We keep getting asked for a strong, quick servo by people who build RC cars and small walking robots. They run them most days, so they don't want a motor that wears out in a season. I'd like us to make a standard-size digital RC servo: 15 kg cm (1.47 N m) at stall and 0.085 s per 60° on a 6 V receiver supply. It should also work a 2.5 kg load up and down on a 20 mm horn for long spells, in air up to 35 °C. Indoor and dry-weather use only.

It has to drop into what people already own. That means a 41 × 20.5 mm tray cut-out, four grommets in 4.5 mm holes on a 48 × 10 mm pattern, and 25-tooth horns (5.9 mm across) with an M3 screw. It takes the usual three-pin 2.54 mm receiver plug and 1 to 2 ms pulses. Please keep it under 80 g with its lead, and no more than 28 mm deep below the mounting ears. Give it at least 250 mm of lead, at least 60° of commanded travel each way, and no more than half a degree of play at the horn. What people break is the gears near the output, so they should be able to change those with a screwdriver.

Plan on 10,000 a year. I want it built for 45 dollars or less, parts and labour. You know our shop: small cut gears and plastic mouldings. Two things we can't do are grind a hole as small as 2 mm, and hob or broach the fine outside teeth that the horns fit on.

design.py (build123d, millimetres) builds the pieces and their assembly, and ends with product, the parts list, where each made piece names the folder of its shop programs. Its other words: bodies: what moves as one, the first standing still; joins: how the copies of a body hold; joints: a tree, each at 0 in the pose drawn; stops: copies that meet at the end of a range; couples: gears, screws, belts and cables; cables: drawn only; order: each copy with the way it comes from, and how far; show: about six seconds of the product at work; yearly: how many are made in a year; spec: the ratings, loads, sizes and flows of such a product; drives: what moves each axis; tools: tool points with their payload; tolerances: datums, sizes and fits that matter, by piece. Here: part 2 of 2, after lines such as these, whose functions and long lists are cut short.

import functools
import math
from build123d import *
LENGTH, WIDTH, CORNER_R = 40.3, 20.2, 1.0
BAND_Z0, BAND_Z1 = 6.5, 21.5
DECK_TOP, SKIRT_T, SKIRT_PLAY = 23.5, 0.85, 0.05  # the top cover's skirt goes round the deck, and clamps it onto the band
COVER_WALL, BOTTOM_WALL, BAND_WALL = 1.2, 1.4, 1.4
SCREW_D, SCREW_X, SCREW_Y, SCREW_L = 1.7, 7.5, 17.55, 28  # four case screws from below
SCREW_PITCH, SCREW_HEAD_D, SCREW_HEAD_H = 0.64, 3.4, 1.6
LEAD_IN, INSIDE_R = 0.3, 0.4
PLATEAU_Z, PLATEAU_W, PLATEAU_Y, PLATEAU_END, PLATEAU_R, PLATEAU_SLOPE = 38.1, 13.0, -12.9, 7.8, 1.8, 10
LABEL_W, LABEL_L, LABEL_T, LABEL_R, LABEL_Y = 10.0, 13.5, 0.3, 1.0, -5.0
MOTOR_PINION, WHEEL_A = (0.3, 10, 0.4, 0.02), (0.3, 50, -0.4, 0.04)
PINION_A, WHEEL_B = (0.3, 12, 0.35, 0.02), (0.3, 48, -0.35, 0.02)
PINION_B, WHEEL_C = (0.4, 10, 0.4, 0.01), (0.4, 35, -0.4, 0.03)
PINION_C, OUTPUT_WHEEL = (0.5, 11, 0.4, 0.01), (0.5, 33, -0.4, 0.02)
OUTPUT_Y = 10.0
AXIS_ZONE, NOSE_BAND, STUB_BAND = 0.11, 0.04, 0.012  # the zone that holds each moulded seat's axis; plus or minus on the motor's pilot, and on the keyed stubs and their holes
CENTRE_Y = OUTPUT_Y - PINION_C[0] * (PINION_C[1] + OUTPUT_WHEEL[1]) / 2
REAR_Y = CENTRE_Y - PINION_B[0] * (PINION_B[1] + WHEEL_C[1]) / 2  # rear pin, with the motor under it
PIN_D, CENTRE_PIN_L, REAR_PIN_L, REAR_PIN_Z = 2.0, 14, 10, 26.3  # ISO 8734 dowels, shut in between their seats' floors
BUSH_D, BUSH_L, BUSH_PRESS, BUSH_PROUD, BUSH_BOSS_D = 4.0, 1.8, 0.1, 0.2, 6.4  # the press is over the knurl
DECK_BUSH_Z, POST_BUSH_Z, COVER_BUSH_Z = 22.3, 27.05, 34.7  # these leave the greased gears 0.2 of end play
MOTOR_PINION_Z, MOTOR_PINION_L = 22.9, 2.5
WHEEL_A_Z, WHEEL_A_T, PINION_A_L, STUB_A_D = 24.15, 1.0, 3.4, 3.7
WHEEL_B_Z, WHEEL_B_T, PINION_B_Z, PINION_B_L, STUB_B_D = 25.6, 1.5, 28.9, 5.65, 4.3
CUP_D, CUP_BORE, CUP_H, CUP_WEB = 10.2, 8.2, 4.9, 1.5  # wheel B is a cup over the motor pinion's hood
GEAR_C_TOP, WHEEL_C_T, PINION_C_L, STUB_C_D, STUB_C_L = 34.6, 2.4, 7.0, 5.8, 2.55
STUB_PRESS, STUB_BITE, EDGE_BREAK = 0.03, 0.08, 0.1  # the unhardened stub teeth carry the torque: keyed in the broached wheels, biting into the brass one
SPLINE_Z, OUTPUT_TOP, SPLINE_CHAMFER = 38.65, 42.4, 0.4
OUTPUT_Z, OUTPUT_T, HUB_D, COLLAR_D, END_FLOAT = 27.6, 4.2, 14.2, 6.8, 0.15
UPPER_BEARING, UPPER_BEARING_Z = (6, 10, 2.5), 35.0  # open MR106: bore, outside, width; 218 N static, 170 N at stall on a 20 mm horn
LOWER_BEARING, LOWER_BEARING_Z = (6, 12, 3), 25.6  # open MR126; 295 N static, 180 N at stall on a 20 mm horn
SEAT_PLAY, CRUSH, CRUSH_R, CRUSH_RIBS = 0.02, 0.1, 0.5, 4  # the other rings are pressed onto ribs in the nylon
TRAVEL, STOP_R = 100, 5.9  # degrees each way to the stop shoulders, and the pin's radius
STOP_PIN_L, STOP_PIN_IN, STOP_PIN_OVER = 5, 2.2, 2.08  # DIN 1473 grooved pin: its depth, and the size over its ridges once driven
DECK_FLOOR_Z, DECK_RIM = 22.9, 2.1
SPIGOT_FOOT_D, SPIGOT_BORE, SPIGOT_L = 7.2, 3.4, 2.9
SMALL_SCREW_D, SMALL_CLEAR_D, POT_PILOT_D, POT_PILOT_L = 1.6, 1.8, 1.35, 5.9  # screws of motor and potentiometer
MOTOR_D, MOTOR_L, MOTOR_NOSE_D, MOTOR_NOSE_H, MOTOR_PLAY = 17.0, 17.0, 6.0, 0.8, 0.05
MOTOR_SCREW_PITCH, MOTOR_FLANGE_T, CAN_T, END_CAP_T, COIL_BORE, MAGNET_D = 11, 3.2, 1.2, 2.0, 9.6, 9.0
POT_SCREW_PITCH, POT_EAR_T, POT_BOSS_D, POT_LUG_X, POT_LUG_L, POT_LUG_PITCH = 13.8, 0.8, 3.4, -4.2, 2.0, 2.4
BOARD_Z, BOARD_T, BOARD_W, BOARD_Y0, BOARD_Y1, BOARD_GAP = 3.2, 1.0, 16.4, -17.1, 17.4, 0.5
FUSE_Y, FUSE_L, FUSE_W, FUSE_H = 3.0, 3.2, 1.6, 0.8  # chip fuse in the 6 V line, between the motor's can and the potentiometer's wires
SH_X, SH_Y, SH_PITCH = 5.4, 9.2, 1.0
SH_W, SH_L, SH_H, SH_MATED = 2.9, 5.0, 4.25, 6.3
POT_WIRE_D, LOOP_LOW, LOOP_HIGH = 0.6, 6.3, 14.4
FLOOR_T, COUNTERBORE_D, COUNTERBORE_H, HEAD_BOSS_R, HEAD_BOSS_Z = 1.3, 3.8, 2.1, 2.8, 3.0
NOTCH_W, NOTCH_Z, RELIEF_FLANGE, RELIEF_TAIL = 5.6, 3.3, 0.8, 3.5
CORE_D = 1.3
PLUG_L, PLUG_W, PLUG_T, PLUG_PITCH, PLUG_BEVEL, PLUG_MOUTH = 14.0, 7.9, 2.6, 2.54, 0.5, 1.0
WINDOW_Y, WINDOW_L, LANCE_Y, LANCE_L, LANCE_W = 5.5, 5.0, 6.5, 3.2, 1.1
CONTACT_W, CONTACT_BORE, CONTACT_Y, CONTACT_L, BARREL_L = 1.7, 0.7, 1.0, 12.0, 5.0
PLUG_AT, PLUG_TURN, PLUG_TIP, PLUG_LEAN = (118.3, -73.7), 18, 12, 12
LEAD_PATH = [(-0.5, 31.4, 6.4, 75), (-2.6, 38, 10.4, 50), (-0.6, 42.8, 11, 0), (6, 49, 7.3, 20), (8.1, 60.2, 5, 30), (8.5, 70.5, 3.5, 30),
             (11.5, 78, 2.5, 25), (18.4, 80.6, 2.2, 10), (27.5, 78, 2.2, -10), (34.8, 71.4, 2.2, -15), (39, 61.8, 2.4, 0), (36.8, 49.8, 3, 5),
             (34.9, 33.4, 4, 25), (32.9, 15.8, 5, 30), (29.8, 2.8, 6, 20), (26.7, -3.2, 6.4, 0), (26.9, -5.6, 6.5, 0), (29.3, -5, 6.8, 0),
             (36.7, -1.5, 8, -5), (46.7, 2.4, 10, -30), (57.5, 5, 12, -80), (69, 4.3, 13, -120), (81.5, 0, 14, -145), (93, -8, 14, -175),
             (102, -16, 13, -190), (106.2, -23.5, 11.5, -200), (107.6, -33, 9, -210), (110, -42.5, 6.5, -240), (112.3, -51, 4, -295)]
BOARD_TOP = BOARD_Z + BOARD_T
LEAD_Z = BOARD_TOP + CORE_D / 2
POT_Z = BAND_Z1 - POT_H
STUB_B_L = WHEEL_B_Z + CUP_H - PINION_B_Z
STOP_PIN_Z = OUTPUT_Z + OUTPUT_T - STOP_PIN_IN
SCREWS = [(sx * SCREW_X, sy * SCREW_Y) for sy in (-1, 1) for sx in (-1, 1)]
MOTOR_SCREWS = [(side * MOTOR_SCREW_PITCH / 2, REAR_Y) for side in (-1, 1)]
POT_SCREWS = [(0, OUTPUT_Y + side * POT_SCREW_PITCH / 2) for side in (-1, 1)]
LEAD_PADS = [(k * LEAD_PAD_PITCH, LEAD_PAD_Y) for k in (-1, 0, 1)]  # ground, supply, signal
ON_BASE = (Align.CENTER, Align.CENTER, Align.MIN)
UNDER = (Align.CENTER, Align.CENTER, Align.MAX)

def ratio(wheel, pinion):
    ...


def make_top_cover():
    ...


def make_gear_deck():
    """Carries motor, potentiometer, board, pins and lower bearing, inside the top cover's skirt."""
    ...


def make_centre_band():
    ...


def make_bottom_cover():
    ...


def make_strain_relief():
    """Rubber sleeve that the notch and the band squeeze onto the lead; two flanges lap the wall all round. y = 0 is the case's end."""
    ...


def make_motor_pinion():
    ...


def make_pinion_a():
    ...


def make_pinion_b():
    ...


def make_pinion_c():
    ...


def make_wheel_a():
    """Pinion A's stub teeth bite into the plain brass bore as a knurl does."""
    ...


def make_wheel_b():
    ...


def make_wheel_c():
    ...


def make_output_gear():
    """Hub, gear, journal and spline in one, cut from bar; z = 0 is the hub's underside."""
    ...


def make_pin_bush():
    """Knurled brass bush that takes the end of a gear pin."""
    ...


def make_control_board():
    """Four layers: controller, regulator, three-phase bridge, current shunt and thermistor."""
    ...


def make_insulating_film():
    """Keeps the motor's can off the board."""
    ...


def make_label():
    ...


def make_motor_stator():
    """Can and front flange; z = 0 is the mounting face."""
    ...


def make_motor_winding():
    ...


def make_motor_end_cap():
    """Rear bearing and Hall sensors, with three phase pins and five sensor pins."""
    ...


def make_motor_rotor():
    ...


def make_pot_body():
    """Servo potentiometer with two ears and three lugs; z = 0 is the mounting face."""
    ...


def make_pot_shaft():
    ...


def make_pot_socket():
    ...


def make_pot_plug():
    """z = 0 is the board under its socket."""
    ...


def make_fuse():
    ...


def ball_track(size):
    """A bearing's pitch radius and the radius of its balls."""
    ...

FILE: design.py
def make_bearing_ring(size, outer):
    (bore, outside, width), (pitch_r, ball_r) = size, ball_track(size)
    r0, r1 = (pitch_r + 0.7 * ball_r, outside / 2) if outer else (bore / 2, pitch_r - 0.7 * ball_r)
    with BuildPart() as ring:
        with BuildSketch(Plane.XZ) as section:
            with Locations((r0, 0)):
                Rectangle(r1 - r0, width, align=Align.MIN)
            chamfer(section.vertices(), 0.08)
            with Locations((pitch_r, width / 2)):
                Circle(ball_r + 0.01, mode=Mode.SUBTRACT)
        revolve(axis=Axis.Z)
    return ring.part


def make_bearing_balls(size, count=11):
    width, (pitch_r, ball_r) = size[2], ball_track(size)
    with BuildPart() as balls:
        with BuildSketch(Plane.XZ):
            with Locations((pitch_r, width / 2)):
                Rectangle(0.8 * ball_r, 0.6 * ball_r)  # the cage
        revolve(axis=Axis.Z)
        with Locations((0, 0, width / 2)):
            with PolarLocations(pitch_r, count):
                Sphere(ball_r)
    return balls.part


def make_dowel(length):
    with BuildPart() as pin:
        Cylinder(PIN_D / 2, length, align=ON_BASE)
        chamfer(pin.edges().filter_by(GeomType.CIRCLE), LEAD_IN)
    return pin.part


def make_stop_pin():
    """Three grooves throw up the ridges that grip its hole; they are drawn where they bear."""
    with BuildPart() as pin:
        add(make_dowel(STOP_PIN_L))
        with Locations((0, 0, LEAD_IN)):
            Cylinder(STOP_PIN_OVER / 2, STOP_PIN_IN - LEAD_IN, align=ON_BASE)
        with PolarLocations(PIN_D / 2, 3):
            Box(0.4, 0.4, STOP_PIN_IN, rotation=(0, 0, 45), align=ON_BASE, mode=Mode.SUBTRACT)
    return pin.part


def make_pan_screw(d, length, head_d, head_h, point=0.0):
    with BuildPart() as screw:
        Cylinder(head_d / 2, head_h, align=ON_BASE)
        fillet(screw.edges().sort_by(Axis.Z)[-1], head_h / 2)
        Cylinder(d / 2, length - point, align=UNDER)
        if point:
            with Locations((0, 0, point - length)):
                Cone(0.1 * d, d / 2, point, align=UNDER)
        with Locations((0, 0, head_h)):
            for turn in (0, 90):
                Box(head_d / 2, d / 4, head_h / 2, rotation=(0, 0, turn), align=UNDER, mode=Mode.SUBTRACT)
    return screw.part


def make_plug_housing():
    """The mouth is at y = 0, the cores enter at the rear."""
    with BuildPart() as plug:
        with BuildSketch(Plane.XZ) as section:
            Rectangle(PLUG_T, PLUG_W)
            chamfer(section.vertices().group_by(Axis.X)[0], PLUG_BEVEL)  # these two bevels polarise it
        extrude(amount=-PLUG_L)
        for z in (-PLUG_PITCH, 0, PLUG_PITCH):
            with Locations((0, CONTACT_Y, z)):
                Box(CONTACT_W, PLUG_L, CONTACT_W, align=(Align.CENTER, Align.MIN, Align.CENTER), mode=Mode.SUBTRACT)
                Box(PLUG_MOUTH, 2 * CONTACT_Y, PLUG_MOUTH, mode=Mode.SUBTRACT)
            # A window with a lance that latches the contact
            with Locations((PLUG_T / 2, WINDOW_Y, z)):
                Box(PLUG_T - CONTACT_W, WINDOW_L, CONTACT_W, mode=Mode.SUBTRACT)
            with Locations((CONTACT_W / 2, LANCE_Y, z)):
                Box((PLUG_T - CONTACT_W) / 2, LANCE_L, LANCE_W, align=(Align.MIN, Align.CENTER, Align.CENTER))
    return plug.part


def make_plug_contact():
    along = (Align.CENTER, Align.MIN, Align.CENTER)
    with BuildPart() as contact:
        Box(CONTACT_W, CONTACT_L, CONTACT_W, align=along)
        Box(CONTACT_BORE, CONTACT_L, CONTACT_BORE, align=along, mode=Mode.SUBTRACT)
        with BuildSketch(Plane.XZ.offset(-CONTACT_L)):
            Circle(CORE_D / 2 + 0.05)
        extrude(amount=BARREL_L, mode=Mode.SUBTRACT)
    return contact.part


def in_mesh(driven, turned, gear, toward):
    """How far a gear is turned to mesh with one that has it in the direction toward."""
    return toward + 180 + 180 / gear[1] + (toward - turned) * driven[1] / gear[1]


TURN_C = in_mesh(OUTPUT_WHEEL, 0, PINION_C, -90)
TURN_B = in_mesh(WHEEL_C, TURN_C, PINION_B, -90)
TURN_A = in_mesh(WHEEL_B, TURN_B, PINION_A, 90)
TURN_MOTOR = in_mesh(WHEEL_A, TURN_A, MOTOR_PINION, -90)
PLUG_POSE = Rotation(0, 0, PLUG_TURN) * Rotation(-PLUG_TIP, 0, 0) * Rotation(0, PLUG_LEAN, 0)
PLUG_PLACE = Location((*PLUG_AT, -(PLUG_POSE * Location((PLUG_T / 2, PLUG_L, -PLUG_W / 2))).position.Z)) * PLUG_POSE


def on_axis(y, z, turn=0):
    return Location((0, y, z), (0, 0, turn))


def lead_core(k):
    """The way of core k (-1 ground, 0 supply, 1 signal) from its pad through the strain relief into the plug."""
    along_y, plug_way = [0, 1, 0], (PLUG_POSE * Location((0, -1, 0))).position
    in_plug = lambda y: (PLUG_PLACE * Location((0, y, k * PLUG_PITCH))).position
    relief_in, relief_out = LENGTH / 2 - BOTTOM_WALL - RELIEF_FLANGE, LENGTH / 2 + RELIEF_FLANGE + RELIEF_TAIL
    way = [["case", [*LEAD_PADS[k + 1], LEAD_Z], along_y], *[["case", [k * CORE_D, y, LEAD_Z], along_y] for y in (relief_in, relief_out)]]
    spine = [Vector(0, relief_out, LEAD_Z), *[Vector(p[:3]) for p in LEAD_PATH], in_plug(PLUG_L)]
    for before, here, after, (*_, twist) in zip(spine, spine[1:], spine[2:], LEAD_PATH):
        ahead = ((after - here).normalized() + (here - before).normalized()).normalized()
        right = ahead.cross(Vector(0, 0, 1)).normalized()
        across = right.cross(ahead) * math.cos(math.radians(twist)) + right * math.sin(math.radians(twist))
        way.append(["case", list(here + across * k * CORE_D), list(ahead)])
    return way + [["case", list(in_plug(y)), list(plug_way)] for y in (PLUG_L, CONTACT_Y + CONTACT_L - 2)]


def pot_wire(k):
    """The way of wire k (-1 ground, 0 wiper, 1 supply) from its lug, through an S that lets the plug be drawn out of the band, into the plug."""
    down, up, across = [0, 0, -1], [0, 0, 1], [1, 0, 0]
    lug_y, plug_y, r = OUTPUT_Y + k * POT_LUG_PITCH, SH_Y + k * SH_PITCH, (SH_X - POT_LUG_X) / 4
    way = [(0, POT_Z - POT_LUG_L, down), (0, LOOP_LOW + r, down), (1, LOOP_LOW, across), (2, LOOP_LOW + r, up), (2, LOOP_HIGH - r, up), (3, LOOP_HIGH, across),
           (4, LOOP_HIGH - r, down), (4, BOARD_TOP + SH_H, down)]
    return [["case", [POT_LUG_X + step * r, plug_y if step > 1 else (lug_y + plug_y) / 2 if step else lug_y, z], heading] for step, z, heading in way]


if __name__ == "__main__":
    bush, contact, case_screw = make_pin_bush(), make_plug_contact(), make_pan_screw(SCREW_D, SCREW_L, SCREW_HEAD_D, SCREW_HEAD_H, 0.8)
    motor_screw, pot_screw = make_pan_screw(SMALL_SCREW_D, 4, 3.2, 1.3), make_pan_screw(SMALL_SCREW_D, 6, 3.0, 1.33, 1.28)
    motor, pot = on_axis(REAR_Y, BAND_Z1), on_axis(OUTPUT_Y, BAND_Z1)
    upper, lower = on_axis(OUTPUT_Y, UPPER_BEARING_Z), on_axis(OUTPUT_Y, LOWER_BEARING_Z)
    gear_c = on_axis(CENTRE_Y, GEAR_C_TOP, TURN_C) * Rotation(180, 0, 0)
    socket = Location((SH_X, SH_Y, BOARD_TOP))
    assembly = Compound(children=[
        Location() * make_gear_deck(),  # Gear deck-1
        Location() * make_top_cover(),  # Top cover-1
        Location((0, 0, BAND_Z0)) * make_centre_band(),  # Centre band-1
        Location() * make_bottom_cover(),  # Bottom cover-1
        Location((0, LABEL_Y, PLATEAU_Z)) * make_label(),  # Label-1
        *[Location((x, y, COUNTERBORE_H), (180, 0, 0)) * case_screw for x, y in SCREWS],  # Case screw
        on_axis(CENTRE_Y, DECK_BUSH_Z) * bush,  # Pin bush-1
        on_axis(CENTRE_Y, COVER_BUSH_Z) * bush,  # Pin bush-2
        on_axis(REAR_Y, COVER_BUSH_Z) * bush,  # Pin bush-3
        on_axis(REAR_Y, POST_BUSH_Z) * bush,  # Pin bush-4
        on_axis(CENTRE_Y, DECK_BUSH_Z) * make_dowel(CENTRE_PIN_L),  # Centre pin-1
        on_axis(REAR_Y, REAR_PIN_Z) * make_dowel(REAR_PIN_L),  # Rear pin-1
        motor * make_motor_stator(),  # Motor stator-1
        motor * make_motor_winding(),  # Motor winding-1
        motor * make_motor_end_cap(),  # Motor end cap-1
        motor * make_motor_rotor(),  # Motor rotor-1
        *[Location((x, y, DECK_FLOOR_Z)) * motor_screw for x, y in MOTOR_SCREWS],  # Motor screw
        on_axis(REAR_Y, MOTOR_PINION_Z, TURN_MOTOR) * make_motor_pinion(),  # Motor pinion-1
        on_axis(CENTRE_Y, WHEEL_A_Z, TURN_A) * make_wheel_a(),  # Wheel A-1
        on_axis(CENTRE_Y, WHEEL_A_Z, TURN_A) * make_pinion_a(),  # Pinion A-1
        on_axis(REAR_Y, WHEEL_B_Z, TURN_B) * make_wheel_b(),  # Wheel B-1
        on_axis(REAR_Y, PINION_B_Z, TURN_B) * make_pinion_b(),  # Pinion B-1
        gear_c * Location((0, 0, STUB_C_L - WHEEL_C_T)) * make_wheel_c(),  # Wheel C-1
        gear_c * make_pinion_c(),  # Pinion C-1
        lower * make_output_gear(),  # Output gear-1
        on_axis(OUTPUT_Y + STOP_R, STOP_PIN_Z) * make_stop_pin(),  # Stop pin-1
        upper * make_bearing_ring(UPPER_BEARING, True),  # Upper bearing outer ring-1
        upper * make_bearing_ring(UPPER_BEARING, False),  # Upper bearing inner ring-1
        upper * make_bearing_balls(UPPER_BEARING),  # Upper bearing balls-1
        lower * make_bearing_ring(LOWER_BEARING, True),  # Lower bearing outer ring-1
        lower * make_bearing_ring(LOWER_BEARING, False),  # Lower bearing inner ring-1
        lower * make_bearing_balls(LOWER_BEARING),  # Lower bearing balls-1
        pot * make_pot_body(),  # Potentiometer body-1
        pot * make_pot_shaft(),  # Potentiometer shaft-1
        *[Location((x, y, POT_Z), (180, 0, 0)) * pot_screw for x, y in POT_SCREWS],  # Potentiometer screw
        Location((0, 0, BOARD_Z)) * make_control_board(),  # Control board-1
        on_axis(REAR_Y, BOARD_TOP) * make_insulating_film(),  # Insulating film-1
        on_axis(FUSE_Y, BOARD_TOP) * make_fuse(),  # Fuse-1
        socket * make_pot_socket(),  # Potentiometer socket-1
        socket * make_pot_plug(),  # Potentiometer plug-1
        Location((0, LENGTH / 2, 0)) * make_strain_relief(),  # Strain relief-1
        PLUG_PLACE * make_plug_housing(),  # Plug housing-1
        *[PLUG_PLACE * Location((0, CONTACT_Y, k * PLUG_PITCH)) * contact for k in (-1, 0, 1)],  # Plug contact
    ])


def copies(name, count):
    return [f"{name}-{k + 1}" for k in range(count)]


def bearing_copies(which):
    return [f"{which} bearing {part}-1" for part in ("outer ring", "inner ring", "balls")]


def bearing_pieces(which, name, grams):
    return {f"{which} bearing {part}": {"bought": name, "material": "bearing steel", "finish": "ground steel", "grams": round(share * grams, 2)}
            for part, share in (("outer ring", 0.54), ("inner ring", 0.38), ("balls", 0.08))}


def gear_piece(folder, material="case-hardening steel 16MnCr5", finish="dark steel"):
    return {"folder": folder, "material": material, "finish": finish}


def stub_fit(d, z):
    return {"features": [{"at": [d / 2, 0, z], "size": [-STUB_BAND, STUB_BAND]}]}


def hinge(name, y, z, **more):
    return {"name": name, "type": "hinge", "on": "case", "moves": name, "at": [0, y, z], "axis": [0, 0, 1], **more}


def put(*names, way=(0, 0, 1), travel=25):
    return {"put": list(names), "from": list(way), "travel": travel}


BELOW = (0, 0, -1)
MOTOR = "brushless inner-rotor motor 17 x 17 with Hall sensors and knurled shaft 1.5, 6 V, 24800 rpm, 1.05 ohm, 11 mN m at 4.8 A"
POT = "servo potentiometer 10 x 10, 5k linear, conductive plastic, 220 degrees, flatted and slit plastic shaft 3"
PLUG = "JR servo plug for supply and signal, 3 ways at 2.54, crimp contacts, 6 V DC, 5 A peak"
MOULDED = {"material": "PA6-GF30", "finish": "#1c2530 plastic"}
DOWEL = {"material": "hardened steel, 60 HRC", "finish": "ground steel"}

product = {
    "name": "Standard brushless digital RC servo, 15 kg cm",
    "yearly": 10000,
    "pieces": {
        "Top cover": {"folder": "top_cover", **MOULDED},
        "Gear deck": {"folder": "gear_deck", **MOULDED},
        "Bottom cover": {"folder": "bottom_cover", **MOULDED},
        "Centre band": {"folder": "centre_band", "material": "aluminium 6063-T6", "finish": "#d9780a anodised aluminium"},
        "Motor pinion": gear_piece("motor_pinion", "alloy steel 42CrMo4"),
        "Wheel A": gear_piece("wheel_a", "brass C360", "brass"),
        "Pinion A": gear_piece("pinion_a"),
        "Wheel B": gear_piece("wheel_b", "alloy steel 42CrMo4"),
        "Pinion B": gear_piece("pinion_b"),
        "Wheel C": gear_piece("wheel_c"),
        "Pinion C": gear_piece("pinion_c"),
        "Output gear": gear_piece("output_gear", finish="steel"),
        "Pin bush": {"folder": "pin_bush", "material": "brass C360", "finish": "brass"},
        "Control board": {"folder": "control_board", "material": "FR4", "finish": "green"},
        "Strain relief": {"folder": "strain_relief", "material": "rubber NBR", "finish": "black rubber"},
        "Insulating film": {"folder": "insulating_film", "material": "PET", "finish": "clear"},
        "Label": {"folder": "label", "material": "PET", "finish": "#d98c14 plastic"},
        "Motor stator": {"bought": MOTOR, "material": "steel, nickel plated", "finish": "nickel", "grams": 9.5,
                         "threads": [{"male": False, "d": SMALL_SCREW_D, "pitch": 0.35, "from": [x, 0, 0], "to": [x, 0, -MOTOR_FLANGE_T]} for x, _ in MOTOR_SCREWS]},
        "Motor winding": {"bought": MOTOR, "material": "copper", "finish": "copper", "grams": 6.0},
        "Motor end cap": {"bought": MOTOR, "material": "plastic with brass pins", "finish": "brass", "grams": 1.0},
        "Motor rotor": {"bought": MOTOR, "material": "steel", "finish": "steel", "grams": 5.5},
        "Potentiometer body": {"bought": POT, "material": "plastic with brass lugs", "finish": "black plastic", "grams": 1.2},
        "Potentiometer shaft": {"bought": POT, "material": "acetal (POM)", "finish": "black plastic", "grams": 0.2},
        "Potentiometer socket": {"bought": "JST SH board socket BM03B-SRSS-TB, 3 ways at 1.0, upright, keyed", "material": "plastic with tinned brass contacts", "finish": "ivory plastic", "grams": 0.08},
        "Potentiometer plug": {"bought": "JST SH plug SHR-03V-S, 3 ways at 1.0, keyed, with crimp contacts", "material": "plastic with tinned brass contacts", "finish": "white plastic", "grams": 0.05},
        "Fuse": {"bought": "chip fuse 1206, 7 A, fast, 24 V DC or more, opens within 5 s at 14 A", "material": "ceramic with tinned copper ends", "finish": "white plastic", "grams": 0.02},
        **bearing_pieces("Upper", "ball bearing MR106, open, 6 x 10 x 2.5", 0.6),
        **bearing_pieces("Lower", "ball bearing MR126, open, 6 x 12 x 3", 1.3),
        "Centre pin": {"bought": "hardened dowel pin 2 m6 x 14, steel, ISO 8734", "grams": 0.35, **DOWEL},
        "Rear pin": {"bought": "hardened dowel pin 2 m6 x 10, steel, ISO 8734", "grams": 0.25, **DOWEL},
        "Stop pin": {"bought": "grooved pin 2 x 5, heat-treated alloy steel, DIN 1473", "material": "alloy steel, 40 HRC", "finish": "steel", "grams": 0.12},
        "Case screw": {"bought": f"thread-forming screw for plastics {SCREW_D} x {SCREW_L}, pan head, cross recess", "material": "steel", "finish": "blackened steel", "grams": 0.5,
                       "threads": [{"male": True, "d": SCREW_D, "pitch": -SCREW_PITCH, "from": [0, 0, -SCREW_L / 2], "to": [0, 0, -SCREW_L]}]},
        "Motor screw": {"bought": "ISO7045 M1.6x4"},  # with a thread-locking patch
        "Potentiometer screw": {"bought": "TAPPING 1.6x6"},
        "Plug housing": {"bought": PLUG, "material": "PA6", "finish": "#14202a plastic", "grams": 0.25},
        "Plug contact": {"bought": PLUG, "material": "brass", "finish": "gold", "grams": 0.1},
    },
    "bodies": {
        "case": ["Gear deck-1"],
        "output": ["Output gear-1", "Stop pin-1", "Upper bearing inner ring-1", "Lower bearing outer ring-1", "Potentiometer shaft-1"],
        "gear C": ["Wheel C-1", "Pinion C-1"],
        "gear B": ["Wheel B-1", "Pinion B-1"],
        "gear A": ["Wheel A-1", "Pinion A-1"],
        "rotor": ["Motor rotor-1", "Motor pinion-1"],
    },
    "joins": [
        *[[bush, f"{seat}-1", "press"] for bush, seat in zip(copies("Pin bush", 4), ("Gear deck", "Top cover", "Top cover", "Gear deck"))],
        ["Stop pin-1", "Output gear-1", "press"], ["Motor pinion-1", "Motor rotor-1", "press"], ["Potentiometer shaft-1", "Output gear-1", "press"],
        *[[f"Pinion {gear}-1", f"Wheel {gear}-1", "press"] for gear in "ABC"],
        ["Upper bearing outer ring-1", "Top cover-1", "press"], ["Lower bearing inner ring-1", "Gear deck-1", "press"],
        ["Control board-1", "Motor end cap-1", "solder"], ["Potentiometer socket-1", "Control board-1", "solder"], ["Fuse-1", "Control board-1", "solder"],
        ["Potentiometer plug-1", "Potentiometer socket-1", "press"],
        ["Insulating film-1", "Control board-1", "glue"], ["Label-1", "Top cover-1", "glue"],  # self-adhesive
    ],
    # The range is that between the stops; the controller commands 75 degrees each way
    "joints": [
        hinge("output", OUTPUT_Y, UPPER_BEARING_Z, range=[-TRAVEL, TRAVEL]),
        hinge("gear C", CENTRE_Y, GEAR_C_TOP - PINION_C_L / 2),
        hinge("gear B", REAR_Y, PINION_B_Z + PINION_B_L / 2),
        hinge("gear A", CENTRE_Y, WHEEL_A_Z + PINION_A_L / 2),
        hinge("rotor", REAR_Y, BAND_Z1),
    ],
    "stops": [{"joint": "output", "at": end, "between": ["Stop pin-1", "Top cover-1"]} for end in (-TRAVEL, TRAVEL)],
    "couples": [
        {"follows": "gear C", "drive": "output", "ratio": -ratio(OUTPUT_WHEEL, PINION_C), "between": ["Pinion C-1", "Output gear-1"]},
        {"follows": "gear B", "drive": "gear C", "ratio": -ratio(WHEEL_C, PINION_B), "between": ["Pinion B-1", "Wheel C-1"]},
        {"follows": "gear A", "drive": "gear B", "ratio": -ratio(WHEEL_B, PINION_A), "between": ["Pinion A-1", "Wheel B-1"]},
        {"follows": "rotor", "drive": "gear A", "ratio": -ratio(WHEEL_A, MOTOR_PINION), "between": ["Motor pinion-1", "Wheel A-1"]},
    ],
    # 11 mN m x 210 gives 1.47 N m at stall down to 64% efficiency, a third of it for long; 24800 rpm / 210 gives 706 degrees a second.
    "drives": [{"joint": "output", "by": ["Motor stator-1", "Motor rotor-1"], "rated": 0.5, "peak": 1.47, "speed": 706, "brake": False}],
    # The payload hangs on a 20 mm horn, which is the user's, and asks 0.5 N m; the tool point stands on the axis
    "tools": [{"on": "Output gear-1", "at": [0, OUTPUT_Y, OUTPUT_TOP], "payload_kg": 2.5}],

    # Rail 6 V: from the receiver through the red and brown cores (22 AWG), a 7 A fuse and a 10 milliohm shunt, 4.8 A at stall, to the bridge and the regulator.
    # Rail 3.3 V: from the board's regulator, 30 mA, to the controller, the shunt's amplifier, the thermistor, the Hall sensors and the potentiometer.
    # Motor: three half bridges feed its three phase pins; these and its five Hall pins are soldered straight into the board.
    # Potentiometer: three wires and a keyed plug to the controller's 12-bit input. Command: the orange core to a timer input.
    # There is no brake, fan or stop button: taking the supply away stops the drive. The supply is the plug's middle way, so a plug turned round does no harm.
    # The firmware is left out; it must close the loop, limit the current to that of 1.47 N m, and cut it back after 3 s of overload or at 70 C on the thermistor
    "cables": [
        *[{"d": CORE_D, "finish": finish, "through": lead_core(k)} for k, finish in ((-1, "#33262a plastic"), (0, "#a3122a plastic"), (1, "#d4661e plastic"))],
        *[{"d": POT_WIRE_D, "finish": f"{colour} plastic", "through": pot_wire(k)} for k, colour in ((-1, "black"), (0, "white"), (1, "red"))],
    ],
    # Pressing on a wheel closes its pinion's bore, so each bore is then reamed to size again with a carbide reamer, and plug-gauged.
    # Each bearing is pressed by the ring that sits in nylon; gears, pins and cover then go on, and come off, one by one and by hand.
    # Meshes and pins get a synthetic grease with MoS2, and the potentiometer is centred before the output goes onto it.
    # The potentiometer's plug hangs 17 mm out of the band, and is pushed into its socket before the board is raised onto pegs and pins.
    # The lead, with its plug crimped on, is drawn through the strain relief and soldered to the board before these go in
    "order": [
        *[{"group": f"gear {gear}", "steps": [{"put": [f"Wheel {gear}-1"]}, put(f"Pinion {gear}-1", way=way, travel=8)]} for gear, way in (("A", (0, 0, 1)), ("B", (0, 0, 1)), ("C", BELOW))],
        {"group": "motor", "steps": [{"put": ["Motor stator-1", "Motor winding-1", "Motor end cap-1", "Motor rotor-1"]}, put("Motor pinion-1", travel=6)]},
        {"group": "output", "steps": [{"put": ["Output gear-1"]}, put("Stop pin-1", travel=14)]},
        {"group": "cover", "steps": [{"put": ["Top cover-1"]}, put("Pin bush-2", "Pin bush-3", way=BELOW, travel=18), put(*bearing_copies("Upper"), way=BELOW, travel=18)]},
        {"group": "board", "steps": [{"put": ["Control board-1"]}, put("Potentiometer socket-1", travel=4), put("Fuse-1", travel=4), put("Insulating film-1", travel=6), put("Potentiometer plug-1", travel=6)]},
        {"put": ["Gear deck-1"]},
        put("Pin bush-1", "Pin bush-4", travel=10),
        {"put": ["@gear A"], "path": [[0, 0, END_FLOAT], [22, 0, 0]]},
        put("Centre pin-1", "Rear pin-1", travel=15),
        put(*bearing_copies("Lower"), travel=14),
        put("@motor", way=BELOW, travel=26),
        put(*copies("Motor screw", 2), travel=20),
        put("Potentiometer body-1", "Potentiometer shaft-1", way=BELOW, travel=32),
        put(*copies("Potentiometer screw", 2), way=BELOW, travel=22),
        put("@gear B", travel=14),
        put("@output", travel=18),
        put("@gear C", travel=18),
        put("@cover", travel=22),
        put("Centre band-1", way=BELOW, travel=22),
        put("@board", way=BELOW, travel=12),
        put("Strain relief-1", way=BELOW, travel=8),
        put("Bottom cover-1", way=BELOW, travel=10),
        put(*copies("Case screw", 4), way=BELOW, travel=34),
        put("Label-1", travel=6),
        put("Plug housing-1", *copies("Plug contact", 3), travel=10),
    ],
    "show": [
        {"move": {"output": 75}, "seconds": 1.2},
        {"move": {"output": -75}, "seconds": 2},
        {"move": {"output": 30}, "seconds": 1.2},
        {"move": {"output": -30}, "seconds": 0.8},
        {"move": {"output": 0}, "seconds": 0.8},
    ],
    "tolerances": {
        "Gear deck": {"datums": [[0, 0, BAND_Z1], [0, CENTRE_Y, DECK_BUSH_Z + BUSH_L / 2], [0, REAR_Y, POST_BUSH_Z + BUSH_L / 2]],
                      "features": [*[{"at": [0, y, z + BUSH_L / 2], "position": AXIS_ZONE} for y, z in ((CENTRE_Y, DECK_BUSH_Z), (REAR_Y, POST_BUSH_Z))],
                                   {"at": [0, OUTPUT_Y, LOWER_BEARING_Z + SPIGOT_L / 2], "d": LOWER_BEARING[0] - SEAT_PLAY, "position": AXIS_ZONE},
                                   {"at": [0, REAR_Y, BAND_Z1 + MOTOR_NOSE_H], "d": MOTOR_NOSE_D, "size": [-NOSE_BAND, NOSE_BAND], "position": AXIS_ZONE}]},
        "Top cover": {"datums": [[WIDTH / 2 - (SKIRT_T + COVER_WALL) / 2, 0, DECK_TOP], *[[0, y, COVER_BUSH_Z + BUSH_L / 2] for y in (CENTRE_Y, REAR_Y)]],
                      "features": [{"at": [0, y, COVER_BUSH_Z + BUSH_L / 2], "position": AXIS_ZONE} for y in (OUTPUT_Y, CENTRE_Y, REAR_Y)]},
        "Pinion B": stub_fit(STUB_B_D, STUB_B_L / 2), "Wheel B": stub_fit(STUB_B_D - STUB_PRESS, CUP_H - CUP_WEB / 2),
        "Pinion C": stub_fit(STUB_C_D, STUB_C_L / 2), "Wheel C": stub_fit(STUB_C_D - STUB_PRESS, WHEEL_C_T / 2),
    },
    # The 69 g include about 4 g of lead
    "spec": {"grams": 69, "volts": 6, "watts": 29, "loads": [{"joint": "output", "newton_metres": 1.47}], "mates": [["Output gear-1", "M3"]]},
}
